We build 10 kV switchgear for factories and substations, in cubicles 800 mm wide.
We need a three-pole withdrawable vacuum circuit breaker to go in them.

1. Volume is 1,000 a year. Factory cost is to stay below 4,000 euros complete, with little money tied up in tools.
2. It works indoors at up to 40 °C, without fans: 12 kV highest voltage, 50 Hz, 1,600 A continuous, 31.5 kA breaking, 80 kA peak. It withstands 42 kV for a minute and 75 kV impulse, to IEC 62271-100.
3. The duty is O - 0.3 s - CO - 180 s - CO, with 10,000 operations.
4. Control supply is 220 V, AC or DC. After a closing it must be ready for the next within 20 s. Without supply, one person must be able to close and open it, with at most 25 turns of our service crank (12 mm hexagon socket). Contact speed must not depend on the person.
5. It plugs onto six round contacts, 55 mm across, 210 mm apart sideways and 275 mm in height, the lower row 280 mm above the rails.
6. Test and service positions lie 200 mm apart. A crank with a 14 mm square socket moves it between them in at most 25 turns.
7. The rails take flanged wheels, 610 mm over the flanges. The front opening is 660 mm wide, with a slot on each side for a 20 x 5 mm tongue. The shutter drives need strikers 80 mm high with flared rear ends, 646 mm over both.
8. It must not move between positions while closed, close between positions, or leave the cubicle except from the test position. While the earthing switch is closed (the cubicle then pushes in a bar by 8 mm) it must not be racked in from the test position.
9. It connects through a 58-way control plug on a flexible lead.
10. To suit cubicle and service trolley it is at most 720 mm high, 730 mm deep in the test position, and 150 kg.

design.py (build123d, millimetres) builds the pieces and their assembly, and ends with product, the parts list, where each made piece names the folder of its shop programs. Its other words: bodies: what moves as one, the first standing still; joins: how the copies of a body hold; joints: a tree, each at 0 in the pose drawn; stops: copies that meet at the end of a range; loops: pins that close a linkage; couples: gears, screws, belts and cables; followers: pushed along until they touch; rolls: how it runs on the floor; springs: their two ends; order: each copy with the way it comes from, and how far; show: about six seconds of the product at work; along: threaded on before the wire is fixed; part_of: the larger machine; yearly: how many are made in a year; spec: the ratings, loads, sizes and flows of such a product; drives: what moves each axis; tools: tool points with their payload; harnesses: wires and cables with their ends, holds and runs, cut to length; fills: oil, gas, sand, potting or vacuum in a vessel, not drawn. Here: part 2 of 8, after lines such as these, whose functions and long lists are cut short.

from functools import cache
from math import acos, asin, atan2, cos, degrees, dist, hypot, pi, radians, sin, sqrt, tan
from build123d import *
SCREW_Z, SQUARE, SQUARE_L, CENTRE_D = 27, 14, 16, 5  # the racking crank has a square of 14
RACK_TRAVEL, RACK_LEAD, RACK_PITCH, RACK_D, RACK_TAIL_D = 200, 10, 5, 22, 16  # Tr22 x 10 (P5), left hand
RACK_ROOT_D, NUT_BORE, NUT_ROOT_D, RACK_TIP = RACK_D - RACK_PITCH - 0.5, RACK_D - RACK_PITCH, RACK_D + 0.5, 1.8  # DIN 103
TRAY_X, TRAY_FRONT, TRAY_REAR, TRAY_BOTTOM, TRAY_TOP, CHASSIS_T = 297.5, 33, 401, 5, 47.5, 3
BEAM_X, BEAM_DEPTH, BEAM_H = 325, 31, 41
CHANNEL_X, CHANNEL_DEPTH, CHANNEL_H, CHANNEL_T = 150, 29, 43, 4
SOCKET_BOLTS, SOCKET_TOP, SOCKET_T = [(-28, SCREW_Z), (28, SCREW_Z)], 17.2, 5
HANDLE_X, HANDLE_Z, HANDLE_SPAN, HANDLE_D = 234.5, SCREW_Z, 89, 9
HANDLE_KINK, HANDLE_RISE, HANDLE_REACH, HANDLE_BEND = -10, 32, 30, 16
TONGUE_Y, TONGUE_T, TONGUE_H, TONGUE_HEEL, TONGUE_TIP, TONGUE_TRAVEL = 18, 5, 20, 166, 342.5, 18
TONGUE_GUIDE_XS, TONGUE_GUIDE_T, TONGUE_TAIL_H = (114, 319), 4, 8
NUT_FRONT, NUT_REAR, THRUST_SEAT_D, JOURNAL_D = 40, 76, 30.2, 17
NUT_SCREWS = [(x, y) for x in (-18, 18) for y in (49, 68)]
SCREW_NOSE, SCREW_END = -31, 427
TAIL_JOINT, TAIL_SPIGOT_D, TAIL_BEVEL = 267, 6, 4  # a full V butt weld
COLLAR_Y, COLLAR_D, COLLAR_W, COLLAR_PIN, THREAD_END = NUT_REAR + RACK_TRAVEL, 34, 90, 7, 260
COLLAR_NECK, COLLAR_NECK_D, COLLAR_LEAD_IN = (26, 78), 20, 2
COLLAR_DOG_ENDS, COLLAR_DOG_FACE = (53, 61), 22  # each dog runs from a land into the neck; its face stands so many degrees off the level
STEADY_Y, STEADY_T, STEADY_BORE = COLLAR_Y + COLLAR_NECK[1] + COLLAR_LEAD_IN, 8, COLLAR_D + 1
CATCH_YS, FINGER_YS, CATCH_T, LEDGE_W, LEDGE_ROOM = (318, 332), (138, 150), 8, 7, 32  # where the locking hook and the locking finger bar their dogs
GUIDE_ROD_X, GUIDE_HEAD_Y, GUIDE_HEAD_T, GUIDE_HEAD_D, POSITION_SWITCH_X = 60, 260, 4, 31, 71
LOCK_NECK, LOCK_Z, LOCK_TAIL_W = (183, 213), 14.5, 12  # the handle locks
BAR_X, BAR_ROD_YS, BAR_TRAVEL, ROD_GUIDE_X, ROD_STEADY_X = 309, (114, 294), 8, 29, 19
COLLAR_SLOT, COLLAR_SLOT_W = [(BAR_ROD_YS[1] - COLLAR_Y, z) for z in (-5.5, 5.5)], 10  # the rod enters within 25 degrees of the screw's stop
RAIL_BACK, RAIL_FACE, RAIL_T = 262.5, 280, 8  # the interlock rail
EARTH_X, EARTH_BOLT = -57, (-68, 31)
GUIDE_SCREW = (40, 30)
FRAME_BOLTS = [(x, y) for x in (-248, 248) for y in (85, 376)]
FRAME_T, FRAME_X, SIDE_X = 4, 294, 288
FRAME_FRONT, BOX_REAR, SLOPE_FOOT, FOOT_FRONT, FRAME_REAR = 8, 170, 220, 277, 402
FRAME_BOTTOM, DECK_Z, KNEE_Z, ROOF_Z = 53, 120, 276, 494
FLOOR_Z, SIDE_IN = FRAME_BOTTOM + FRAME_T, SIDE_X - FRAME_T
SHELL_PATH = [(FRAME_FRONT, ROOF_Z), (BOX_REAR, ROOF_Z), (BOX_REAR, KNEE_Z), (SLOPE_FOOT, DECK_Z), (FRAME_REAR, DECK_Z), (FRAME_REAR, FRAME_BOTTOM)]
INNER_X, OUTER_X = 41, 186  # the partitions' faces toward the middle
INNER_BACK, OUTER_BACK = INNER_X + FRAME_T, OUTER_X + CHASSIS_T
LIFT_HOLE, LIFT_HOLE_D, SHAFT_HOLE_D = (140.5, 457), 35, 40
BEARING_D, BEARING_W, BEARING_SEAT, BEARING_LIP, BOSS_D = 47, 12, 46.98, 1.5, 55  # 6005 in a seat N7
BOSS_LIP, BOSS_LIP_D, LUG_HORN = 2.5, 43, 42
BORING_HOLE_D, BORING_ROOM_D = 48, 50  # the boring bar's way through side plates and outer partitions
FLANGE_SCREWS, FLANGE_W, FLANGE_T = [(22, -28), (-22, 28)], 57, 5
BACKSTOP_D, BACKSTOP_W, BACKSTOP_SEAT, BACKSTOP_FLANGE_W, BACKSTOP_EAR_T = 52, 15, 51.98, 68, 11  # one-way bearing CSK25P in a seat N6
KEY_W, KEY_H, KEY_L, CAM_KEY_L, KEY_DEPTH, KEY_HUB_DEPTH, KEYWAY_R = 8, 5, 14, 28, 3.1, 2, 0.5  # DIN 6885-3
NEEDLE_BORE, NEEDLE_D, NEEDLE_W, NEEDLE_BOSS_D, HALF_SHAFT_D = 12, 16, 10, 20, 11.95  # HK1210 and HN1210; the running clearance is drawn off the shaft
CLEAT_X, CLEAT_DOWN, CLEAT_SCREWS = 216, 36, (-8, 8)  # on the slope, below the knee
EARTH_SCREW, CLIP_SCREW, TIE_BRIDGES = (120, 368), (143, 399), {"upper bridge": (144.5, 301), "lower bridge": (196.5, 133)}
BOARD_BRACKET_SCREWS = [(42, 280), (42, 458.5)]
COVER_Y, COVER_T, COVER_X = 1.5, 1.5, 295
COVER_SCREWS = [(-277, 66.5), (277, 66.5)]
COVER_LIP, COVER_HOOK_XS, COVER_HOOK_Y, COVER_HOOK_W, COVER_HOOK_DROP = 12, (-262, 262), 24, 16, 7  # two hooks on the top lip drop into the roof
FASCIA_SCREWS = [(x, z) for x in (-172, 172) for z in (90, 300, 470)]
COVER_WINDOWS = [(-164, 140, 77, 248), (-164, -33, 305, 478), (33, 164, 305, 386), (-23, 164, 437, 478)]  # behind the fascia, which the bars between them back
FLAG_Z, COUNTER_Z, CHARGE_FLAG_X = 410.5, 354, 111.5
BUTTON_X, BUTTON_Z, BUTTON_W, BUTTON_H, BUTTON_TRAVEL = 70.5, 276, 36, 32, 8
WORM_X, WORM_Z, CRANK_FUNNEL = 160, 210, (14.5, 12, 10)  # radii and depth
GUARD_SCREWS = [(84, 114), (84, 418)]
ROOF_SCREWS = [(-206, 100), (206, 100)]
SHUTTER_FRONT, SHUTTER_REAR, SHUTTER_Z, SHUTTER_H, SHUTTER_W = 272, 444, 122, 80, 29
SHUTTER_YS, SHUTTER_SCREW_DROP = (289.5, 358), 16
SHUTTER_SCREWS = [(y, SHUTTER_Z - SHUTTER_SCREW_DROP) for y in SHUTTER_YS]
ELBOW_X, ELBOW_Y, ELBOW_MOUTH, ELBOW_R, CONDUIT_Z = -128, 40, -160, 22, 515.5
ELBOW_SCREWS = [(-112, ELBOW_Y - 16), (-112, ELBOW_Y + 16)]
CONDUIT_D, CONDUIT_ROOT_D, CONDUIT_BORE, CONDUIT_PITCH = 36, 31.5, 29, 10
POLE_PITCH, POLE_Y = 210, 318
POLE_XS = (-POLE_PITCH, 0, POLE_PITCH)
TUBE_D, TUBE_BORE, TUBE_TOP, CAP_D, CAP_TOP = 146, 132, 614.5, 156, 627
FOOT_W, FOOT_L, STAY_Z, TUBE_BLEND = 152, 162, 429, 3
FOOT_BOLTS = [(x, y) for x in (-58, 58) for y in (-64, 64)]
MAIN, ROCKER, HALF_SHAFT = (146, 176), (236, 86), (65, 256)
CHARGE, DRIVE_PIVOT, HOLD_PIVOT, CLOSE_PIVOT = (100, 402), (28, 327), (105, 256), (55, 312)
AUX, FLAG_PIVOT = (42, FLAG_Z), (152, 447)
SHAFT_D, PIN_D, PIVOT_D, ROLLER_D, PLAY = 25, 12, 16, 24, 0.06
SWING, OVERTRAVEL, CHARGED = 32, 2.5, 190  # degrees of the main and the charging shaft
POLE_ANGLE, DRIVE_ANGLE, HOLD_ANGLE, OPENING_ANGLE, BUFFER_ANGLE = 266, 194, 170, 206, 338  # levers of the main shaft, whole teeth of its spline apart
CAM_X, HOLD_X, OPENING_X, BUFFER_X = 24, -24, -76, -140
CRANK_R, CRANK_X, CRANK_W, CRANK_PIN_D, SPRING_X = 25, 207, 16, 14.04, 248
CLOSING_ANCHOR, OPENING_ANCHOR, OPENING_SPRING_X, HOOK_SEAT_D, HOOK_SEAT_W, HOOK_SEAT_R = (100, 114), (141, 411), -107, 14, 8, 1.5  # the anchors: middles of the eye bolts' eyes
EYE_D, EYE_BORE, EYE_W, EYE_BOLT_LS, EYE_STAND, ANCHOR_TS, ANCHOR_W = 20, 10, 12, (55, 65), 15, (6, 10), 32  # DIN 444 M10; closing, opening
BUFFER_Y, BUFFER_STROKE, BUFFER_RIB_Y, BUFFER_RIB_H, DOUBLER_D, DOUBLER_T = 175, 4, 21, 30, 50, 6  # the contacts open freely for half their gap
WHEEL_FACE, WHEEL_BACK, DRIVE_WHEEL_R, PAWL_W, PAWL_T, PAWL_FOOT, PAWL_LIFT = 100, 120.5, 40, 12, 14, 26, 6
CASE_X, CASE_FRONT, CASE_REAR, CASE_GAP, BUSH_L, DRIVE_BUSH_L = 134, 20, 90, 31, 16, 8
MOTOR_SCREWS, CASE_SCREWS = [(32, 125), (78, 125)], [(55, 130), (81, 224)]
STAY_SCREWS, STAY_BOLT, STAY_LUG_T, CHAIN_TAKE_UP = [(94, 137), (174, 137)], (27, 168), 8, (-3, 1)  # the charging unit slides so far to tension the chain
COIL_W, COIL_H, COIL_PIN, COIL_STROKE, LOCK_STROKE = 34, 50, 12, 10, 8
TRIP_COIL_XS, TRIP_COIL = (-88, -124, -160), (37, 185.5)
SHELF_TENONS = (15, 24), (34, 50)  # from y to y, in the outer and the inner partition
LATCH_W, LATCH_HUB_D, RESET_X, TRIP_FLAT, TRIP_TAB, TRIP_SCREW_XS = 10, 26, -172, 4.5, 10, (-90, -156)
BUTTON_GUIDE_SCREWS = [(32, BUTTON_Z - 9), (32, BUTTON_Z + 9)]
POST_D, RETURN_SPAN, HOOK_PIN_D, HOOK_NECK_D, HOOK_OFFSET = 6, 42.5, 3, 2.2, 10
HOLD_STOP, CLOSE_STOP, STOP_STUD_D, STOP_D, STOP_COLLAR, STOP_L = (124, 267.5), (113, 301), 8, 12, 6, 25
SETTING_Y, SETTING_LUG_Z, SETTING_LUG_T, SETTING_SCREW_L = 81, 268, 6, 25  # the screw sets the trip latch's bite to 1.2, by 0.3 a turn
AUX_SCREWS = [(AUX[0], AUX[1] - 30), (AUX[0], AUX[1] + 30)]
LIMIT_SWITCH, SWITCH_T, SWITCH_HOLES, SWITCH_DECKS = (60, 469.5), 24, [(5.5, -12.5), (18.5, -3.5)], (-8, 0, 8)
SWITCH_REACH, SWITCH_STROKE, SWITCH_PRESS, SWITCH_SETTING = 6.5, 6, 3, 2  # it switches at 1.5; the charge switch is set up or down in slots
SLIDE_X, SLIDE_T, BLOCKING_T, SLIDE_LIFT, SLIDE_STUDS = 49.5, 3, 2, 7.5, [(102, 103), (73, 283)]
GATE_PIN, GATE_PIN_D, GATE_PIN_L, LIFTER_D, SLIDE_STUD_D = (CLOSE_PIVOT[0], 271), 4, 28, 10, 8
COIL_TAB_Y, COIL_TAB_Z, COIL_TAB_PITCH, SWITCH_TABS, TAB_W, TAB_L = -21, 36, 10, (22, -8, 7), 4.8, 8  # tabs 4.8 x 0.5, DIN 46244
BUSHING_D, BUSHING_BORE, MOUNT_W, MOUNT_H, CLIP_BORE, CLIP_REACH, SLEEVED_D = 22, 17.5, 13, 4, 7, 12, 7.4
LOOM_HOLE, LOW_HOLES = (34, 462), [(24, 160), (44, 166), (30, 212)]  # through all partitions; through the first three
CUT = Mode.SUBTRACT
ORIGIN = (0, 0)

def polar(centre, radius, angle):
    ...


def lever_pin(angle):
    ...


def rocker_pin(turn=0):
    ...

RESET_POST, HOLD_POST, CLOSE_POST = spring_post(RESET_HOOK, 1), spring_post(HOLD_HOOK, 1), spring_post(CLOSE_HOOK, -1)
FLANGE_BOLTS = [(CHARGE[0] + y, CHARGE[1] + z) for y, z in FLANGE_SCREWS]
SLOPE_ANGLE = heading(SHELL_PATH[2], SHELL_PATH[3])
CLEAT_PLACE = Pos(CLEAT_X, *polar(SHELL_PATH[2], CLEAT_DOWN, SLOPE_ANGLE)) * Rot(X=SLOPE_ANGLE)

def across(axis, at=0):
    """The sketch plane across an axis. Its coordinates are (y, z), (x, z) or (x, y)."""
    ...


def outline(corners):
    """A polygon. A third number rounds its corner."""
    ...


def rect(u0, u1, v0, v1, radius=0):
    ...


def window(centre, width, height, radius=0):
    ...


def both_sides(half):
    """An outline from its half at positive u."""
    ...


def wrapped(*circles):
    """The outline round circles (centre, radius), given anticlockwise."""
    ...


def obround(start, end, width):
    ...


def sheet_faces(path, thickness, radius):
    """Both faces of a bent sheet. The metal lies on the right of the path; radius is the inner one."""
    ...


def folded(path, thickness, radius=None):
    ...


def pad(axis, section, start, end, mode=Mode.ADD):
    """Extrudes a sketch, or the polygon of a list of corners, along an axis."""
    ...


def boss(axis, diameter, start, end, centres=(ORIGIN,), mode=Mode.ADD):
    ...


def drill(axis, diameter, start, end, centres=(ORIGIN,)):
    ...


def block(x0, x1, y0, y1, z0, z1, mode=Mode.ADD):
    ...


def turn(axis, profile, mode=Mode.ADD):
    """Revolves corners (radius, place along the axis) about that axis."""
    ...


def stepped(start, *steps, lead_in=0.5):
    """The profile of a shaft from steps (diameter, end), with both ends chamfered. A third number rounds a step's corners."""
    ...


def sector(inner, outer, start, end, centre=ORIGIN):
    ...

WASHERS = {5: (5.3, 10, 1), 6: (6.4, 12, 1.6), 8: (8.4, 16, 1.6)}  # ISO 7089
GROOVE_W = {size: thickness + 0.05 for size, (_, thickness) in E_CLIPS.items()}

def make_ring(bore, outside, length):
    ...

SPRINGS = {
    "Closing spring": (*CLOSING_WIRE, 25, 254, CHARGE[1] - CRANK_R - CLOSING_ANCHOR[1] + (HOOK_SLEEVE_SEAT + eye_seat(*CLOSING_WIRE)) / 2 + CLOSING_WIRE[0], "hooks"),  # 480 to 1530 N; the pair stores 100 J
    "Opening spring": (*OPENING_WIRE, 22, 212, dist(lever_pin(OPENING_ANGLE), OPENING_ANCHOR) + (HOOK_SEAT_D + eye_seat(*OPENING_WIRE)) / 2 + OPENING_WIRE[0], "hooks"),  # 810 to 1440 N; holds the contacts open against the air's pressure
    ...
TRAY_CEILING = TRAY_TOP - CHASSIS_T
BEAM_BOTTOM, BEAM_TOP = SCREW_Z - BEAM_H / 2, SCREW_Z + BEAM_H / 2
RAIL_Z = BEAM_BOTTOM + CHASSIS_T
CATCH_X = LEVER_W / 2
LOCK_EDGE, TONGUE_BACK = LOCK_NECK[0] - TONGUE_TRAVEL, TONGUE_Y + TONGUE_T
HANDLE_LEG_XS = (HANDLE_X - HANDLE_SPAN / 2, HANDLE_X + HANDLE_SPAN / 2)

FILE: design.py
def make_beam_channel():
    t, bottom, top = CHANNEL_T, SCREW_Z - CHANNEL_H / 2, SCREW_Z + CHANNEL_H / 2
    with BuildPart() as channel:
        pad("x", folded([(-CHANNEL_DEPTH, top), (0, top), (0, bottom), (-CHANNEL_DEPTH, bottom)], t), -CHANNEL_X, CHANNEL_X)
        pad("z", both_sides([(CHANNEL_X, 0), (CHANNEL_X, -2 * t - 0.5), (CHANNEL_X - 25, -CHANNEL_DEPTH), (13, -CHANNEL_DEPTH), (13, -16)]), bottom, top, Mode.INTERSECT)
        drill("z", 6, bottom, top, [(-80, -20), (80, -20)])
        drill("y", 18, -t, 0, [(0, SCREW_Z)])
        drill("y", 6.6, -t, 0, SOCKET_BOLTS)
        drill("y", 10, -t, 0, [(GUIDE_ROD_X, SCREW_Z)])
    return channel.part


def make_racking_socket():
    """Centres the crank. y = 0 lies on the channel."""
    with BuildPart() as socket:
        pad("y", both_sides([(25, -SOCKET_TOP, 6), (39, -5, 4), (39, 5, 4), (25, SOCKET_TOP, 6)]), -SOCKET_T, 0)
        turn("y", [(0, 1 - SOCKET_T), (17.1, 1 - SOCKET_T), (17.1, -SOCKET_T), (16.5, -SOCKET_T, 0.5), (16.5, -13, 1), (21.5, -13), (21.5, -30), (20.5, -31), (0, -31)])
        turn("y", [(0, 0), (JOURNAL_D / 2, 0), (JOURNAL_D / 2, -9), (13.5, -9, 1), (16, -16), (16, -30), (17, -31), (0, -31)], CUT)
        for side in (-1, 1):  # clears the channel's bends
            pad("x", [(0, side * 14), (0, side * 18), (-4, side * 18)], -40, 40, CUT)
        drill("y", 6.6, -SOCKET_T, 0, [(x, 0) for x, _ in SOCKET_BOLTS])
    return socket.part


def make_thrust_block():
    with BuildPart() as thrust:
        pad("x", [(CHASSIS_T, -14), (CHASSIS_T + 3, -17), (TRAY_FRONT, -17), (TRAY_FRONT, 17), (CHASSIS_T + 3, 17), (CHASSIS_T, 14)], -37, 37)
        drill("y", THRUST_SEAT_D, CHASSIS_T, 15.1)
        drill("y", RACK_D + 1, CHASSIS_T, TRAY_FRONT)
        drill("y", 6, CHASSIS_T, CHASSIS_T + 16, [(x, 0) for x, _ in SOCKET_BOLTS])
    return thrust.part


@cache
def make_thread_groove(root_d, crest_d, width, flank, lead):
    """One turn about z, from +x; width at the root. A negative lead is left-handed."""
    flare = abs(crest_d - root_d) / 2 * tan(radians(flank))
    with BuildPart(mode=Mode.PRIVATE) as groove:
        with BuildLine():
            Helix(abs(lead), abs(lead), root_d / 2, lefthand=lead < 0)
        with BuildSketch(Plane.XZ):
            add(outline([(d / 2, side * (width / 2 + wider)) for d, side, wider in ((root_d, -1, 0), (crest_d, -1, flare), (crest_d, 1, flare), (root_d, 1, 0))]))
        sweep(is_frenet=True)
    return groove.part


def rack_thread(root_d, crest_d, first, last):
    """Cuts both starts of the racking thread along y."""
    groove = make_thread_groove(root_d, crest_d, RACK_TIP, 15, -RACK_LEAD)
    with Locations(*[Pos(0, first + k * RACK_PITCH, 0) * Rot(X=-90) for k in range(round((last - first) / RACK_PITCH))]):
        add(groove, clean=False, mode=CUT)


def make_lead_screw(threaded=True):
    """The thread's crest is turned down where the locking finger stands beside it."""
    nose, crest = SCREW_NOSE, [(RACK_D, FINGER_YS[0] - 10), (COLLAR_NECK_D, FINGER_YS[1] + 6), (RACK_D, THREAD_END)]
    steps = stepped(nose, (JOURNAL_D - PLAY, 7), (28, 15), (RACK_D + 1 - PLAY, TRAY_FRONT - 5), (RACK_TAIL_D, NUT_FRONT), *crest, (RACK_TAIL_D - PLAY, TAIL_JOINT), lead_in=1.5)
    with BuildPart() as screw:
        turn("y", [*steps[:-3], *weld_bevel(-1), steps[-1]])
        pad("y", outline(window(ORIGIN, RACK_D, RACK_D)) - outline(window(ORIGIN, SQUARE, SQUARE)), nose, nose + SQUARE_L, CUT)
        drill("y", CENTRE_D, nose, nose + 3)
        drill("y", TAIL_SPIGOT_D, TAIL_JOINT - 8, TAIL_JOINT)
        if threaded:
            rack_thread(RACK_ROOT_D, RACK_D + 0.6, NUT_FRONT - RACK_LEAD, THREAD_END + RACK_PITCH)
    return screw.part


def weld_bevel(way):
    r = (RACK_TAIL_D - PLAY) / 2
    return [(r - TAIL_BEVEL, TAIL_JOINT), (r, TAIL_JOINT + way * TAIL_BEVEL * tan(radians(30)))][::way]


def make_screw_tail():
    """The lathe that cuts the coarse thread takes only 300, so the tail is welded on; seam and tail are then turned true between centres."""
    steps = stepped(TAIL_JOINT - 7, (TAIL_SPIGOT_D - 0.03, TAIL_JOINT), (RACK_TAIL_D - PLAY, SCREW_END), lead_in=1.5)
    with BuildPart() as tail:
        turn("y", [*steps[:4], *weld_bevel(1), *steps[5:]])
        drill("x", 5, -RACK_D, RACK_D, [(COLLAR_Y + COLLAR_PIN, 0)])
    return tail.part


def make_racking_nut(threaded=True):
    top = TRAY_CEILING - SCREW_Z
    with BuildPart() as nut:
        block(-25, 25, NUT_FRONT, NUT_REAR, -15, top)
        drill("y", NUT_BORE, NUT_FRONT, NUT_REAR)
        if threaded:
            rack_thread(NUT_ROOT_D, NUT_BORE - 0.6, NUT_FRONT - RACK_LEAD - RACK_PITCH / 2, NUT_REAR + RACK_PITCH)
        drill("z", 6, top - 14, top, NUT_SCREWS)
    return nut.part


def make_stop_collar(stock=0):
    """Ends the racking stroke, and is pinned with the screw on that stop. In the test position the interlock rod enters its slot, and bars the screw.
    25 degrees out of either end position, a dog's radial face comes squarely onto the locking hook or finger. With stock: the casting."""
    r, neck, (front, rear), lead_in = COLLAR_D / 2, COLLAR_NECK_D / 2, COLLAR_NECK, COLLAR_LEAD_IN

    def land(start, end):
        return [(r - lead_in, start), (r, start + lead_in), (r, end - lead_in), (r - lead_in, end)]

    def dog(start, end):
        with BuildSketch() as sketch:
            Circle(neck)
            add(sector(neck - 1, r, start, end))
            fillet(sketch.vertices().filter_by(lambda corner: abs(corner.Y) > 1 and dist(ORIGIN, (corner.X, corner.Y)) < neck + 0.1), 0.8)
        return sketch.sketch

    with BuildPart() as collar:
        turn("y", [(0, 0), *land(0, front), (neck, front, 1), (neck, rear, 1), *land(rear, COLLAR_W), (0, COLLAR_W)])
        pad("y", dog(COLLAR_DOG_FACE, 100), front - lead_in, COLLAR_DOG_ENDS[0])
        pad("y", dog(-100, -COLLAR_DOG_FACE), COLLAR_DOG_ENDS[1], rear + lead_in)
        if stock:
            boss("y", 2 * (r - lead_in), -stock, 0)
        else:
            drill("y", RACK_TAIL_D, 0, COLLAR_W)
            drill("x", 5, -COLLAR_D, COLLAR_D, [(COLLAR_PIN, 0)])
            pad("x", obround(*COLLAR_SLOT, COLLAR_SLOT_W), 5, COLLAR_D, CUT)
    return collar.part


@cache
def make_collar_steady():
    """Cradles the collar's rear land at an end of the stroke, so that the dog can't be pushed aside."""
    with BuildPart() as steady:
        pad("y", [(-ROD_GUIDE_X, TRAY_CEILING), (-22, TRAY_BOTTOM, 20), (ROD_GUIDE_X, TRAY_BOTTOM, 4), (ROD_GUIDE_X, TRAY_CEILING)], 0, STEADY_T)
        drill("y", STEADY_BORE, 0, STEADY_T, [(0, SCREW_Z)])
        block(-11, 11, 0, STEADY_T, SCREW_Z, TRAY_CEILING, CUT)
    return steady.part


def make_guide_rod():
    """Keeps the beam level; its head works the position switches and the blocking slide."""
    with BuildPart() as rod:
        turn("y", stepped(CHASSIS_T, (10, GUIDE_HEAD_Y)))
        drill("y", 5, CHASSIS_T, CHASSIS_T + 14)
        drill("y", 5, GUIDE_HEAD_Y - 14, GUIDE_HEAD_Y)
    return rod.part


def make_switch_striker():
    """The blocking slide's ramps ride on its round rim."""
    rim = GUIDE_HEAD_D / 2
    with BuildPart() as striker:
        turn("z", [(0, 0), (rim, 0, 1.5), (rim, GUIDE_HEAD_T, 1.5), (0, GUIDE_HEAD_T)])
        drill("z", 5.5, 0, GUIDE_HEAD_T)
    return striker.part


@cache
def make_tongue_guide():
    """At the very end of the beam, so that the tongue overhangs it little."""
    with BuildPart() as guide:
        pad("x", rect(2 * CHASSIS_T, BEAM_DEPTH, BEAM_BOTTOM + CHASSIS_T, BEAM_TOP - CHASSIS_T), -TONGUE_GUIDE_T / 2, TONGUE_GUIDE_T / 2)
        pad("x", window((TONGUE_Y + TONGUE_T / 2, HANDLE_Z), TONGUE_T + 0.5, TONGUE_H + 0.5), -TONGUE_GUIDE_T, TONGUE_GUIDE_T, CUT)
    return guide.part


@cache
def make_tail_guide():
    """Guides the tongue's tail, and seats its spring."""
    t, half = CHASSIS_T, BEAM_H / 2 - CHASSIS_T
    edge = [(t, half - t), (2 * t, half), (BEAM_DEPTH, half)]
    with BuildPart() as guide:
        pad("x", edge + [(y, -z) for y, z in edge[::-1]], -TONGUE_GUIDE_T / 2, TONGUE_GUIDE_T / 2)
        pad("x", window((TONGUE_Y + TONGUE_T / 2, 0), TONGUE_T + 0.5, TONGUE_TAIL_H + 0.5), -TONGUE_GUIDE_T, TONGUE_GUIDE_T, CUT)
    return guide.part


@cache
def make_tongue():
    half, tail = TONGUE_H / 2, TONGUE_GUIDE_XS[0] - 8
    edge = [(tail, TONGUE_TAIL_H / 2), (TONGUE_HEEL, TONGUE_TAIL_H / 2), (TONGUE_HEEL, half), (TONGUE_TIP - 4, half), (TONGUE_TIP, half - 3.5)]
    with BuildPart() as tongue:
        pad("y", edge + [(x, -z) for x, z in edge[::-1]], TONGUE_Y, TONGUE_Y + TONGUE_T)
        drill("y", 5.5, TONGUE_Y, TONGUE_Y + TONGUE_T, [(x, 0) for x in HANDLE_LEG_XS])
    return tongue.part


def make_handle_lock(side):
    """A blade on the tongue that runs through the tray's front wall. Its notch faces the wall in the test position only: elsewhere
    the tongue can't be drawn, and with the tongue drawn the truck can't be racked."""
    (inner, outer), t = LOCK_NECK, CHASSIS_T
    shoulder, tail, top = TRAY_FRONT + t + 1, TRAY_FRONT + t + RACK_TRAVEL + 8, HANDLE_Z + 8
    with BuildPart() as lock:
        pad("x", folded([(shoulder, LOCK_Z), (TONGUE_BACK, LOCK_Z), (TONGUE_BACK, top)], t), inner, outer)
        pad("y", [(inner, HANDLE_Z - 6), (HANDLE_LEG_XS[1] + 8, HANDLE_Z - 6, 4), (HANDLE_LEG_XS[1] + 8, top, 4), (inner, top)], TONGUE_BACK, TONGUE_BACK + t)
        pad("z", [(LOCK_EDGE, shoulder, 1), (outer, shoulder), (LOCK_EDGE + 2 * LOCK_TAIL_W, 90, 20), (LOCK_EDGE + LOCK_TAIL_W, tail, 4), (LOCK_EDGE, tail, 4)], LOCK_Z, LOCK_Z + t)
        drill("y", 5.5, TONGUE_BACK, TONGUE_BACK + t, [(x, HANDLE_Z) for x in HANDLE_LEG_XS])
        if side < 0:
            mirror(about=Plane.YZ, mode=Mode.REPLACE)
    return lock.part


HANDLE_LEG = [(TONGUE_Y, 0), (HANDLE_KINK, 0), polar((HANDLE_KINK, 0), HANDLE_REACH, 180 - HANDLE_RISE)]
HANDLE_PATH = [(side * HANDLE_SPAN / 2, *corner) for side in (-1, 1) for corner in HANDLE_LEG[::-side]]


@cache
def make_handle():
    with BuildPart() as handle:
        with BuildLine():
            FilletPolyline(*HANDLE_PATH, radius=HANDLE_BEND)
        with BuildSketch(across("y", TONGUE_Y)):
            with Locations((-HANDLE_SPAN / 2, 0)):
                Circle(HANDLE_D / 2)
        sweep()
        drill("y", 5, TONGUE_Y - 12, TONGUE_Y, [(side * HANDLE_SPAN / 2, 0) for side in (-1, 1)])
    return handle.part


def make_interlock_bar():
    """The cubicle pushes it in while the earthing switch is closed. Its rear end is a ramp."""
    with BuildPart() as bar:
        pad("z", [(BAR_X - 3.5, 84), (BAR_X + 2.5, 84), (BAR_X + 2.5, 308), (BAR_X - 2, 324), (BAR_X - 3.5, 324)], SCREW_Z - 15, SCREW_Z + 15)
        drill("x", 5.5, TRAY_X, BAR_X + 3, [(y, SCREW_Z) for y in BAR_ROD_YS])
    return bar.part


INTERLOCK_SEAT = ROD_GUIDE_X + CHASSIS_T + SPRINGS["Interlock spring"][4]


def make_interlock_rod():
    with BuildPart() as rod:
        turn("x", stepped(COLLAR_D / 2 + 1.5, (8, INTERLOCK_SEAT + WASHERS[8][2]), (10, TRAY_X + BAR_TRAVEL)))
        drill("x", 5, TRAY_X + BAR_TRAVEL - 12, TRAY_X + BAR_TRAVEL)
    return rod.part


def make_interlock_pin():
    wall = TRAY_X - CHASSIS_T
    with BuildPart() as pin:
        turn("x", stepped(RAIL_FACE + 1.5, (28, wall), (10, TRAY_X + BAR_TRAVEL)))
        drill("x", 5, TRAY_X + BAR_TRAVEL - 10, TRAY_X + BAR_TRAVEL)
    return pin.part


def make_interlock_rail():
    """Welded to the beam. Outside the test position it stands before the interlock pin, and the earthing switch can't be closed."""
    front, step, end, neck = TONGUE_BACK + 1, BAR_ROD_YS[0] + 12, BAR_ROD_YS[0] + RACK_TRAVEL + 8, RAIL_FACE + 0.5 - BAR_TRAVEL
    with BuildPart() as rail:
        pad("z", [(RAIL_BACK, front), (neck, front), (neck, step, 1), (RAIL_FACE, step, 1), (RAIL_FACE, end, 3), (RAIL_BACK, end, 3)], RAIL_Z, RAIL_Z + RAIL_T)
    return rail.part


def make_rod_guide():
    """A rib from wall to wall, welded under the tray; it carries the collar steadies."""
    t, front, wall, bottom = CHASSIS_T, TRAY_FRONT + CHASSIS_T, TRAY_REAR - CHASSIS_T, TRAY_BOTTOM + CHASSIS_T
    with BuildPart() as guide:
        pad("z", folded([(ROD_GUIDE_X, front), (ROD_GUIDE_X, wall), (GUIDE_SCREW[0] + 9, wall)], t), bottom, 41)
        block(ROD_GUIDE_X, ROD_GUIDE_X + t, front + 4, wall - 12, 41, TRAY_CEILING)
        drill("x", 8.6, ROD_GUIDE_X, ROD_GUIDE_X + t, [(BAR_ROD_YS[1], SCREW_Z)])
        drill("y", 5.5, wall - t, wall, [GUIDE_SCREW])
    return guide.part


def make_rod_steady():
    """Welded under the tray; holds the interlock rod's tip close to the collar."""
    y, x0, x1 = BAR_ROD_YS[1], ROD_STEADY_X, ROD_STEADY_X + CHASSIS_T
    with BuildPart() as steady:
        pad("x", [(y - 20, TRAY_CEILING), (y - 9, SCREW_Z - 10, 6), (y + 9, SCREW_Z - 10, 6), (y + 8, TRAY_CEILING)], x0, x1)
        drill("x", 8.6, x0, x1, [(y, SCREW_Z)])
    return steady.part


def make_earth_strip():
    front, rear = TRAY_FRONT + CHASSIS_T, TRAY_REAR - CHASSIS_T
    with BuildPart() as strip:
        pad("x", folded([(rear, 41), (rear, 14), (front, 14), (front, 41)], 3), EARTH_X - 20, EARTH_X + 20)
        drill("y", 9, front, rear, [EARTH_BOLT])
    return strip.part


@cache
def make_micro_switch():
    """Three decks: two make contacts and a break contact. The plunger leaves the face y = 0 at the origin."""
    x, y, pitch = SWITCH_TABS
    with BuildPart() as switch:
        pad("z", rect(-5, x, -16, 0, 1.5), -SWITCH_T / 2, SWITCH_T / 2)
        drill("z", 3.2, -SWITCH_T, SWITCH_T, SWITCH_HOLES)
        drill("y", 4.1, -6 - SWITCH_STROKE, 0)
        for deck in SWITCH_DECKS:
            for side in (-1, 1):
                pad("x", window((y + side * pitch / 2, deck), 0.5, TAB_W), x, x + TAB_L)
    return switch.part


@cache
def make_switch_plunger():
    with BuildPart() as plunger:
        turn("y", [(0, -6), (2, -6), (2, SWITCH_REACH, 1.5), (0, SWITCH_REACH)])
    return plunger.part


@cache
def make_dowel(d, length):
    """ISO 2338."""
    with BuildPart() as pin:
        turn("z", stepped(0, (d, length)))
    return pin.part


@cache
def make_spring_pin(d, length):
    """ISO 8752, slotted."""
    with BuildPart() as pin:
        turn("z", stepped(0, (d, length), lead_in=d / 10))
        drill("z", 0.62 * d, 0, length)
        block(0, d, -d / 20, d / 20, 0, length, CUT)
    return pin.part


# ======================================================================== Frame

SHELL_INSIDE = sheet_faces(SHELL_PATH, FRAME_T, FRAME_T)[1]
CEILING_Z, WALL_Y = ROOF_Z - FRAME_T, BOX_REAR - FRAME_T
FLOOR_REAR, COUNTER_SCREWS = 200, [(15, COUNTER_Z), (35, COUNTER_Z)]


def make_frame_shell():
    """Roof, rear wall, slope, pole deck and skirt."""
    with BuildPart() as shell:
        pad("x", folded(SHELL_PATH, FRAME_T), -FRAME_X, FRAME_X)
        for x in POLE_XS:
            pad("y", window((x, 88), 117, 22), FRAME_REAR - FRAME_T, FRAME_REAR, CUT)
        drill("z", TUBE_BORE, DECK_Z - FRAME_T, DECK_Z, [(x, POLE_Y) for x in POLE_XS])
        drill("z", 11, DECK_Z - FRAME_T, DECK_Z, [(x + u, POLE_Y + v) for x in POLE_XS for u, v in FOOT_BOLTS])
        drill("y", 11, WALL_Y, BOX_REAR, [(x, STAY_Z) for x in POLE_XS])
        drill("z", 6.6, CEILING_Z, ROOF_Z, ROOF_SCREWS)
        for x in COVER_HOOK_XS:
            pad("z", window((x, COVER_HOOK_Y + 2.3), COVER_HOOK_W + 2, 4), CEILING_Z, ROOF_Z, CUT)
        drill("z", CONDUIT_BORE + 1, CEILING_Z, ROOF_Z, [(ELBOW_X, ELBOW_Y)])
        drill("z", 4.5, CEILING_Z, ROOF_Z, ELBOW_SCREWS)
        with Locations(*[CLEAT_PLACE * Pos(0, v) for v in CLEAT_SCREWS]):
            Cylinder(3.3, 3 * FRAME_T, mode=CUT)
    return shell.part


def make_side_plate(side):
    x0, x1 = side * SIDE_IN, side * SIDE_X
    holes = [(LIFT_HOLE_D, [LIFT_HOLE]), (BORING_HOLE_D, [MAIN]), (17, [ROCKER]), (6.6, GUARD_SCREWS + SHUTTER_SCREWS)]
    if side < 0:
        holes += [(32, [(72, 317)]), (13, [HALF_SHAFT]), (5.5, [*BOARD_BRACKET_SCREWS, EARTH_SCREW, (123, 405), (125, 281), (121, 239), (38, 405), (41, 264), (41, 214), (41, 164)])]
    else:
        holes += [(20, [(152, 277)]), (5.5, [CLIP_SCREW, *[(y + side * 4.5, z) for y, z in TIE_BRIDGES.values() for side in (-1, 1)]])]
    with BuildPart() as plate:
        pad("x", [*SHELL_INSIDE[:-1], (FRAME_REAR - FRAME_T, FLOOR_Z), (FRAME_FRONT + 4, FLOOR_Z), (FRAME_FRONT, FLOOR_Z + 4)], x0, x1)
        block(x0, x1, BOX_REAR + 1, FOOT_FRONT - 1, FRAME_BOTTOM, FLOOR_Z)
        for diameter, centres in holes:
            drill("x", diameter, x0, x1, centres)
    return plate.part


def partition_back():
    """The edge that lies on roof, rear wall and slope, and drops to the floor."""
    top, foot = SHELL_INSIDE[2], SHELL_INSIDE[3]
    leaves_at = top[1] + (foot[1] - top[1]) * (FLOOR_REAR - top[0]) / (foot[0] - top[0])
    return [*SHELL_INSIDE[:3], (FLOOR_REAR, leaves_at), (FLOOR_REAR, FLOOR_Z)]


def charging_seat(x0, x1):
    """The charging shaft slides in from the front, complete with its bearing flanges."""
    pad("x", rect(0, CHARGE[0], CHARGE[1] - 14, CHARGE[1] + 14), x0, x1, CUT)
    drill("x", 8.4, x0, x1, FLANGE_BOLTS)


def lighten(x0, x1, *windows):
    for bounds in ((58, 126, 444, 480), *windows):
        pad("x", rect(*bounds, 10), x0, x1, CUT)

def shelf_mortise(tenon, x0, x1):
    """Sets the trip shelf's height below the half shaft."""
    pad("x", rect(tenon[0] - 0.1, tenon[1] + 0.1, TRIP_COIL[1] - FRAME_T - 0.1, TRIP_COIL[1] + 0.1), x0, x1, CUT)


def make_inner_partition(side):
    x0, x1 = side * INNER_X, side * INNER_BACK
    holes = [(SHAFT_HOLE_D, [MAIN, CHARGE]), (PIVOT_D, [DRIVE_PIVOT]), (NEEDLE_BOSS_D, [HALF_SHAFT]), (BUSHING_D, [LOOM_HOLE, LOW_HOLES[1 + (side > 0)]]), (4, BUTTON_GUIDE_SCREWS)]
    if side < 0:
        holes += [(PIN_D, [HOLD_PIVOT]), (5, [HOLD_POST]), (STOP_STUD_D, [HOLD_STOP]), (4.5, COUNTER_SCREWS)]
    else:
        holes += [(PIN_D, [CLOSE_PIVOT, FLAG_PIVOT]), (SLIDE_STUD_D, SLIDE_STUDS), (5, [CLOSE_POST]), (STOP_STUD_D, [CLOSE_STOP])]
    with BuildPart() as plate:
        pad("x", [*partition_back(), (90, FLOOR_Z), (90, 147, 20), (FRAME_FRONT, 147)], x0, x1)  # the motor lies in the notch
        pad("x", obround(rocker_pin(), lever_pin(POLE_ANGLE), 20), x0, x1, CUT)  # for the middle link's pins
        if side > 0:
            pad("x", obround(lever_pin(DRIVE_ANGLE), lever_pin(DRIVE_ANGLE - SWING), 18), x0, x1, CUT)  # for the lifter pin
        else:
            shelf_mortise(SHELF_TENONS[1], x0, x1)
        lighten(x0, x1, *[(78, 152, 316, 360)] if side > 0 else [(55, 152, 312, 360), (22, 76, 196, 238), (100, 122, 70, 120)])
        charging_seat(x0, x1)
        for diameter, centres in holes:
            drill("x", diameter, x0, x1, centres)
    return plate.part


def make_outer_partition(side):
    x0, x1 = side * OUTER_X, side * OUTER_BACK
    holes = [(BORING_ROOM_D, [MAIN]), (SHAFT_HOLE_D, [CHARGE]), (BUSHING_D, [LOOM_HOLE])]
    if side < 0:
        holes += [(PIN_D + 1, [HALF_SHAFT]), (5, [RESET_POST]), (5.5, AUX_SCREWS), (BUSHING_D, LOW_HOLES[:1]), (56, [(52, 322)]), (70, [(62, 195)])]
    with BuildPart() as plate:
        pad("x", [*partition_back(), (FRAME_FRONT + 4, FLOOR_Z), (FRAME_FRONT, FLOOR_Z + 4)], x0, x1)
        pad("x", [(28, 70, 8), (170, 70, 8), (170, 142, 8), (95, 142, 8), (70, 112, 8), (28, 112, 8)], x0, x1, CUT)
        lighten(x0, x1, (24, 150, 242, 356) if side > 0 else (108, 150, 222, 356))
        if side > 0:
            for y, z in CASE_SCREWS:
                pad("x", obround(*[(y, z + shift) for shift in CHAIN_TAKE_UP], 9), x0, x1, CUT)
        else:
            shelf_mortise(SHELF_TENONS[0], x0, x1)
        charging_seat(x0, x1)
        for diameter, centres in holes:
            drill("x", diameter, x0, x1, centres)
    return plate.part


def make_floor():
    lip = COVER_Y + COVER_T
    with BuildPart() as floor:
        pad("x", folded([(BOX_REAR, FRAME_BOTTOM), (lip, FRAME_BOTTOM), (lip, 73)], FRAME_T), -FRAME_X, FRAME_X)
        block(-OUTER_BACK - 5, OUTER_BACK + 5, BOX_REAR, FLOOR_REAR, FRAME_BOTTOM, FLOOR_Z)
        block(-CATCH_X - 2, CATCH_X + CATCH_T + 3, FINGER_YS[0] - 13, FLOOR_REAR, FRAME_BOTTOM, FLOOR_Z, CUT)  # for the middle rocker and its locking finger
        drill("y", 6.6, lip, lip + FRAME_T, COVER_SCREWS)
        drill("z", 18.2, FRAME_BOTTOM, FLOOR_Z, [bolt for bolt in FRAME_BOLTS if bolt[1] < BOX_REAR])
        drill("z", 9, FRAME_BOTTOM, FLOOR_Z, [(BUFFER_X, BUFFER_Y)])
        for x0, x1, rear in ((8 - OUTER_X, -INNER_BACK - 8, 135), (INNER_BACK + 3, OUTER_X - 8, 180), (8 - INNER_X, INNER_X - 8, 95)):
            pad("z", rect(x0, x1, 24, rear, 10), FRAME_BOTTOM, FLOOR_Z, CUT)
        for side in (-1, 1):
            for front, rear in ((24, 60), (124, 158)):
                pad("z", rect(side * (OUTER_BACK + 10), side * (SIDE_IN - 10), front, rear, 10), FRAME_BOTTOM, FLOOR_Z, CUT)
    return floor.part


@cache
def make_frame_foot():
    """About its bolt; the side plate stands on its +x edge."""
    x, y = FRAME_BOLTS[-1]
    with BuildPart() as foot:
        pad("z", [(FRAME_X - x, FOOT_FRONT - y), (FRAME_X - x, FRAME_REAR - FRAME_T - y), (-18, FRAME_REAR - FRAME_T - y), (-18, -18, 8), (24, FOOT_FRONT - y)], -FRAME_T / 2, FRAME_T / 2)
        drill("z", 18.2, -FRAME_T, FRAME_T)
        drill("z", 11, -FRAME_T, FRAME_T, [(POLE_PITCH + FOOT_BOLTS[-1][0] - x, POLE_Y + FOOT_BOLTS[-1][1] - y)])  # lets the key reach a pole screw
    return foot.part


@cache
def make_frame_boss():
    with BuildPart() as spacer:
        turn("z", stepped(TRAY_TOP - FRAME_BOTTOM, (28, 0), (18, 10)))
        drill("z", 10, -10, 10)
    return spacer.part


@cache
def make_bearing_boss():
    with BuildPart() as seat:
        turn("z", stepped(0, (BOSS_D, BOSS_LIP + BEARING_W)))
        drill("z", BOSS_LIP_D, 0, BOSS_LIP)
        drill("z", BEARING_SEAT, BOSS_LIP, BOSS_LIP + BEARING_W)
        chamfer(seat.edges().group_by(Axis.Z)[-1].sort_by(SortBy.RADIUS)[0], 0.4)
    return seat.part


@cache
def make_side_boss():
    """It has no lip: all four seats are bored from outside. Its bearing comes in that way, and stands between two circlips on the shaft."""
    room, seat, top = BORING_ROOM_D / 2, BEARING_SEAT / 2, BOSS_LIP + BEARING_W
    with BuildPart() as side:
        turn("z", stepped(0, (BOSS_D, top)))
        turn("z", [(0, 0), (room, 0), (room, BOSS_LIP), (seat + 0.5, BOSS_LIP), (seat, BOSS_LIP + 0.5), (seat, top), (0, top)], CUT)
    return side.part


@cache
def make_needle_boss():
    """Welded into an inner partition, whose back is z = 0."""
    with BuildPart() as seat:
        turn("z", stepped(0, (NEEDLE_BOSS_D - 0.2, FRAME_T), (NEEDLE_BOSS_D + 4, NEEDLE_W), lead_in=0.3))
        drill("z", NEEDLE_D, 0, NEEDLE_W)
    return seat.part


FLANGE_EARS = [(side * hypot(*FLANGE_SCREWS[0]), 0) for side in (-1, 1)]


def make_backstop_flange():
    with BuildPart() as flange:
        pad("z", wrapped(*[circle for ear in FLANGE_EARS for circle in ((ear, 10), (ORIGIN, BACKSTOP_FLANGE_W / 2))]), 0, BACKSTOP_W)
        drill("z", BACKSTOP_SEAT, 0, BACKSTOP_W)
        drill("z", 8.5, 0, BACKSTOP_W, FLANGE_EARS)
        drill("z", 15, BACKSTOP_EAR_T, BACKSTOP_W, FLANGE_EARS)
    return flange.part


HUB_KEYWAY = rect(-KEY_W / 2, KEY_W / 2, 0, SHAFT_D / 2 + KEY_HUB_DEPTH, KEYWAY_R)


def hub_keyway(start, end):
    pad("x", HUB_KEYWAY, start, end, CUT)


def make_backstop_race():
    """The charging shaft swings on past the end of the closing stroke and winds its surplus back into the springs; the backstop holds it there."""
    with BuildPart() as race:
        boss("x", 34, -OUTER_BACK - BACKSTOP_W, -OUTER_BACK)
        drill("x", SHAFT_D - 0.015, -CRANK_X, 0)  # tight on its k5 seat
        hub_keyway(-CRANK_X, 0)
    return race.part


KEY_FLOOR = SHAFT_D / 2 - KEY_DEPTH


@cache
def make_key(length):
    with BuildPart() as key:
        block(-length / 2, length / 2, -KEY_W / 2, KEY_W / 2, KEY_FLOOR, KEY_FLOOR + KEY_H)
        chamfer(key.edges().filter_by(Axis.X), 0.35)
    return key.part


@cache
def make_bearing_flange(stock=0):
    """With stock: the casting."""
    ears, seat = FLANGE_EARS, BEARING_SEAT / 2 - stock
    with BuildPart() as flange:
        pad("z", wrapped((ears[0], 8.5), (ORIGIN, FLANGE_W / 2), (ears[1], 8.5), (ORIGIN, FLANGE_W / 2)), 0, FLANGE_T)
        boss("z", FLANGE_W - 2, FLANGE_T, BEARING_W + BEARING_LIP)
        fillet(flange.faces().filter_by(Axis.Z).sort_by(Axis.Z)[1].inner_wires().edges(), 0.8)
        turn("z", [(0, 0), (seat, 0), (seat, BEARING_W, stock), (0, BEARING_W)], CUT)
        drill("z", SHAFT_HOLE_D, 0, BEARING_W + BEARING_LIP)
        drill("z", 8.4, 0, FLANGE_T, ears)
    return flange.part


@cache
def make_rocker_lug():
    """Its horn leads the contact force into the slope."""
    y, z, bend = SHELL_INSIDE[3]
    fold = (y - ROCKER[0], z - ROCKER[1])
    horn = polar(fold, -LUG_HORN, SLOPE_ANGLE)
    with BuildPart() as lug:
        pad("x", [(*fold, bend), horn, polar(horn, 5, SLOPE_ANGLE - 90), (-34, 20, 20), (-16, -17, 14), (18, -17, 14), (17, fold[1])], -3, 3)
        drill("x", PIVOT_D, -3, 3)
    return lug.part


@cache
def make_doubler():
    """Spreads the holding latch stud's moment over the partition."""
    return make_ring(PIN_D + 0.2, DOUBLER_D, DOUBLER_T)


@cache
def make_closing_anchor():
    """An angle between side plate and floor, about the eye. The spring is hooked on slack, and the eye bolt's nut draws it tight."""
    t = ANCHOR_TS[0]
    with BuildPart() as anchor:
        pad("y", folded([(-26, FLOOR_Z - CLOSING_ANCHOR[1]), (-26, -EYE_STAND), (SIDE_IN - SPRING_X, -EYE_STAND)], t, 10), -ANCHOR_W / 2, ANCHOR_W / 2)
        drill("z", 11, -EYE_STAND - t, -EYE_STAND)
    return anchor.part


def make_opening_anchor():
    """A flat bar between two partitions, about the eye of its eye bolt."""
    seat = -EYE_STAND - ANCHOR_TS[1]
    with BuildPart() as anchor:
        block(-OUTER_X - OPENING_SPRING_X, -INNER_BACK - OPENING_SPRING_X, -ANCHOR_W / 2, ANCHOR_W / 2, seat, -EYE_STAND)
        drill("z", 11, seat, -EYE_STAND)
    return anchor.part


@cache
def make_buffer_rib():
    with BuildPart() as rib:
        block(-OUTER_X, -INNER_BACK, -FRAME_T / 2, FRAME_T / 2, FLOOR_Z, FLOOR_Z + BUFFER_RIB_H)
    return rib.part


def make_latch_stud(reach, width, seat=FRAME_T):
    """Welded into a partition at z = 0; a lever of that width turns on it beyond reach."""
    groove = reach + width + 0.2
    with BuildPart() as stud:
        turn("z", stepped(-seat, (PIN_D - PLAY, 0), (20, reach - 0.1), (PIN_D - PLAY, groove), (9, groove + GROOVE_W[9]), (PIN_D - PLAY, groove + 3.2)))
    return stud.part


@cache
def make_spring_post():
    with BuildPart() as post:
        turn("z", stepped(-FRAME_T, (5.06, 0), (POST_D, 31), (8, 33), lead_in=0.3))
    return post.part


@cache
def make_stop_stud():
    """Welded into a partition at z = 0; its head keeps the rubber sleeve on."""
    with BuildPart() as stud:
        turn("z", stepped(-CHASSIS_T, (STOP_STUD_D - PLAY, 0), (STOP_D - 1, STOP_COLLAR), (STOP_STUD_D, STOP_COLLAR + STOP_L), (STOP_STUD_D + 1, STOP_COLLAR + STOP_L + 2)))
    return stud.part


def coil_screws(x, y):
    return [(x - 11, y), (x + 11, y)]


def make_trip_shelf():
    """Its front edge is set back for the coils' wires."""
    (y, z), (outer, inner) = TRIP_COIL, SHELF_TENONS
    front, rear, ear = y - COIL_W / 2 + 5, y + COIL_W / 2, 8 - OUTER_X
    with BuildPart() as shelf:
        pad("z", [(-OUTER_X, outer[0]), (ear, outer[0], 3), (ear, front, 3), (-INNER_BACK, front), (-INNER_BACK, rear), (-OUTER_X, rear)], z - FRAME_T, z)
        block(-OUTER_BACK, -OUTER_X, *outer, z - FRAME_T, z)
        block(-INNER_BACK, -INNER_X, *inner, z - FRAME_T, z)
        drill("z", 4.5, z - FRAME_T, z, [hole for x in TRIP_COIL_XS for hole in coil_screws(x, y)])
    return shelf.part


def make_setting_lug():
    """Carries the screw on which the trip plate's tail rests."""
    tip, under = RESET_X + 7, SETTING_LUG_Z - SETTING_LUG_T
    with BuildPart() as lug:
        pad("z", [(-OUTER_X, SETTING_Y - 7), (tip, SETTING_Y - 7, 4), (tip, SETTING_Y + 7, 4), (-OUTER_X, SETTING_Y + 7)], under, SETTING_LUG_Z)
        drill("z", 5, under, SETTING_LUG_Z, [(RESET_X, SETTING_Y)])
    return lug.part


def make_stay_lug():
    """Welded to the right inner partition, for the motor stay."""
    (x, z), back = STAY_BOLT, CASE_FRONT + STAY_LUG_T
    with BuildPart() as lug:
        pad("y", [(INNER_X, z - 19), (INNER_X, z + 19), (x - 10, z + 10, 5), (x - 10, z - 10, 5)], CASE_FRONT, back)
        drill("y", 8, CASE_FRONT, back, [STAY_BOLT])
    return lug.part


@cache
def make_coil_shelf():
    with BuildPart() as shelf:
        block(INNER_BACK - BUTTON_X, COIL_W / 2 + 1, -COIL_W / 2, COIL_W / 2, -FRAME_T, 0)
        drill("z", 4.5, -FRAME_T, 0, [hole[::way] for hole in coil_screws(0, 0) for way in (1, -1)])  # the coil stands either way round
    return shelf.part


def make_pawl_stop():
    """Presses the pawl off the dog when the springs are charged."""
    nose, wall = DRIVE_WHEEL_R + 1, WALL_Y - CHARGE[0]
    with BuildPart() as stop:
        pad("x", [(wall, -22), (wall, 12), (nose, 2, 2), (nose, -6, 6)], 0, 6)
    return stop.part


def make_loom_cleat():
    """Tie bridge for the wires to the position switches. z = 0 is the outside of the slope."""
    with BuildPart() as cleat:
        pad("y", folded([(-7, -FRAME_T), (18, -FRAME_T), (18, -FRAME_T - 20)], 3), -17, 17)
        drill("z", 6.6, -FRAME_T - 3, -FRAME_T, [(0, v) for v in CLEAT_SCREWS])
        pad("x", window((0, -FRAME_T - 14), 8, 4), 15, 18, CUT)
    return cleat.part


@cache
def make_cable_clip():
    eye = (CLIP_REACH, CLIP_BORE / 2 + 1.2)
    with BuildPart() as clip:
        pad("z", [(-5, -5, 4), (CLIP_REACH, -5), (CLIP_REACH, 5), (-5, 5, 4)], 0, 2.4)
        boss("y", CLIP_BORE + 2.4, -5, 5, [eye])
        drill("y", CLIP_BORE, -5, 5, [eye])
        drill("z", 5.3, 0, 2.4)
    return clip.part


@cache
def make_tie_mount():
    """The bundle runs along x."""
    with BuildPart() as mount:
        pad("z", window(ORIGIN, MOUNT_W, MOUNT_W, 1.5), 0, 1.2)
        pad("z", window(ORIGIN, 7, 5), 1.2, MOUNT_H)
        pad("z", window(ORIGIN, 4, 5), 1.2, MOUNT_H - 1.2, CUT)
    return mount.part


@cache
def make_snap_bushing(panel):
    """The panel lies between z = 0 and its thickness."""
    r, bore = BUSHING_D / 2, BUSHING_BORE / 2
    with BuildPart() as bushing:
        turn("z", [(bore, -1.5, 1), (r + 1.5, -1.5), (r + 1.5, 0), (r, 0), (r, panel), (r + 0.5, panel), (r - 0.8, panel + 2.5), (bore, panel + 2.5, 0.8)])
        for slit in ((1.5, 2 * BUSHING_D), (2 * BUSHING_D, 1.5)):
            pad("z", window(ORIGIN, *slit), 0, panel + 2.5, CUT)
    return bushing.part


@cache
def make_shaft_cap():
    """Its bead snaps in behind the side plate."""
    seat, back = BORING_HOLE_D / 2, -FRAME_T
    with BuildPart() as cap:
        turn("z", [(0, 1.2), (24.5, 1.2), (25.5, 0.5), (25.5, 0), (seat, 0), (seat - 0.1, back), (seat + 0.5, back - 0.4), (seat - 0.5, back - 2), (seat - 1.2, back - 2), (seat - 1.4, 0, 0.5), (0, 0)])
    return cap.part


@cache
def make_shutter_bracket():
    """Works the cubicle's shutters. x = 0 is its back, z = 0 its middle."""
    t, half = CHASSIS_T, SHUTTER_H / 2
    bend_from = SHUTTER_REAR - 2 * t
    with BuildPart() as bracket:
        pad("y", folded([(0, 0), (0, half), (SHUTTER_W, half)], t), SHUTTER_FRONT, bend_from - 1)
        block(0, t, SHUTTER_FRONT, SHUTTER_REAR, 0, half - 2 * t - 1)
        pad("x", folded([(bend_from - 2, half), (SHUTTER_REAR - t, half), (SHUTTER_REAR - t, half + 13)], t), 8, SHUTTER_W)
        for x, way in ((8, 1), (SHUTTER_W, -1)):
            pad("y", [(x, half + 8), (x, half + 13), (x + 5 * way, half + 13)], bend_from, SHUTTER_REAR, CUT)
        drill("x", 7.5, 0, t, [(y, SHUTTER_SCREW_DROP) for y in SHUTTER_YS])
        mirror(about=Plane.XY)
    return bracket.part


def make_shutter_spacer():
    return make_ring(6.6, 18, FRAME_X - SIDE_X)


# ======================================================================== Covers

BUTTONS = [(-BUTTON_X, BUTTON_Z), (BUTTON_X, BUTTON_Z)]


def make_cover():
    t, top, face_x, hook = COVER_T, ROOF_Z + COVER_T, COVER_X - 2 * COVER_T, COVER_HOOK_Y + 0.3 + 2 * COVER_T
    with BuildPart() as cover:
        pad("x", folded([(COVER_Y, 54), (COVER_Y, top), (COVER_LIP, top)], t), -face_x, face_x)
        for x in COVER_HOOK_XS:
            pad("x", folded([(COVER_LIP - 1, top), (hook, top), (hook, ROOF_Z - COVER_HOOK_DROP)], t), x - COVER_HOOK_W / 2, x + COVER_HOOK_W / 2)
        pad("z", folded([(COVER_X, 12), (COVER_X, COVER_Y), (-COVER_X, COVER_Y), (-COVER_X, 12)], t), 81.5, 468.5)
        openings = [((0, FLAG_Z), 46, 34), ((0, COUNTER_Z), 34, 24), ((CHARGE_FLAG_X, FLAG_Z), 48, 30), *[(at, BUTTON_W + 3, BUTTON_H + 7) for at in BUTTONS]]
        for opening in openings:
            pad("y", window(*opening, 2), COVER_Y, COVER_Y + t, CUT)
        for bounds in COVER_WINDOWS:
            pad("y", rect(*bounds, 8), COVER_Y, COVER_Y + t, CUT)
        for diameter, centres in ((24, [(WORM_X, WORM_Z)]), (7, COVER_SCREWS), (3.4, FASCIA_SCREWS)):
            drill("y", diameter, COVER_Y, COVER_Y + t, centres)
    return cover.part
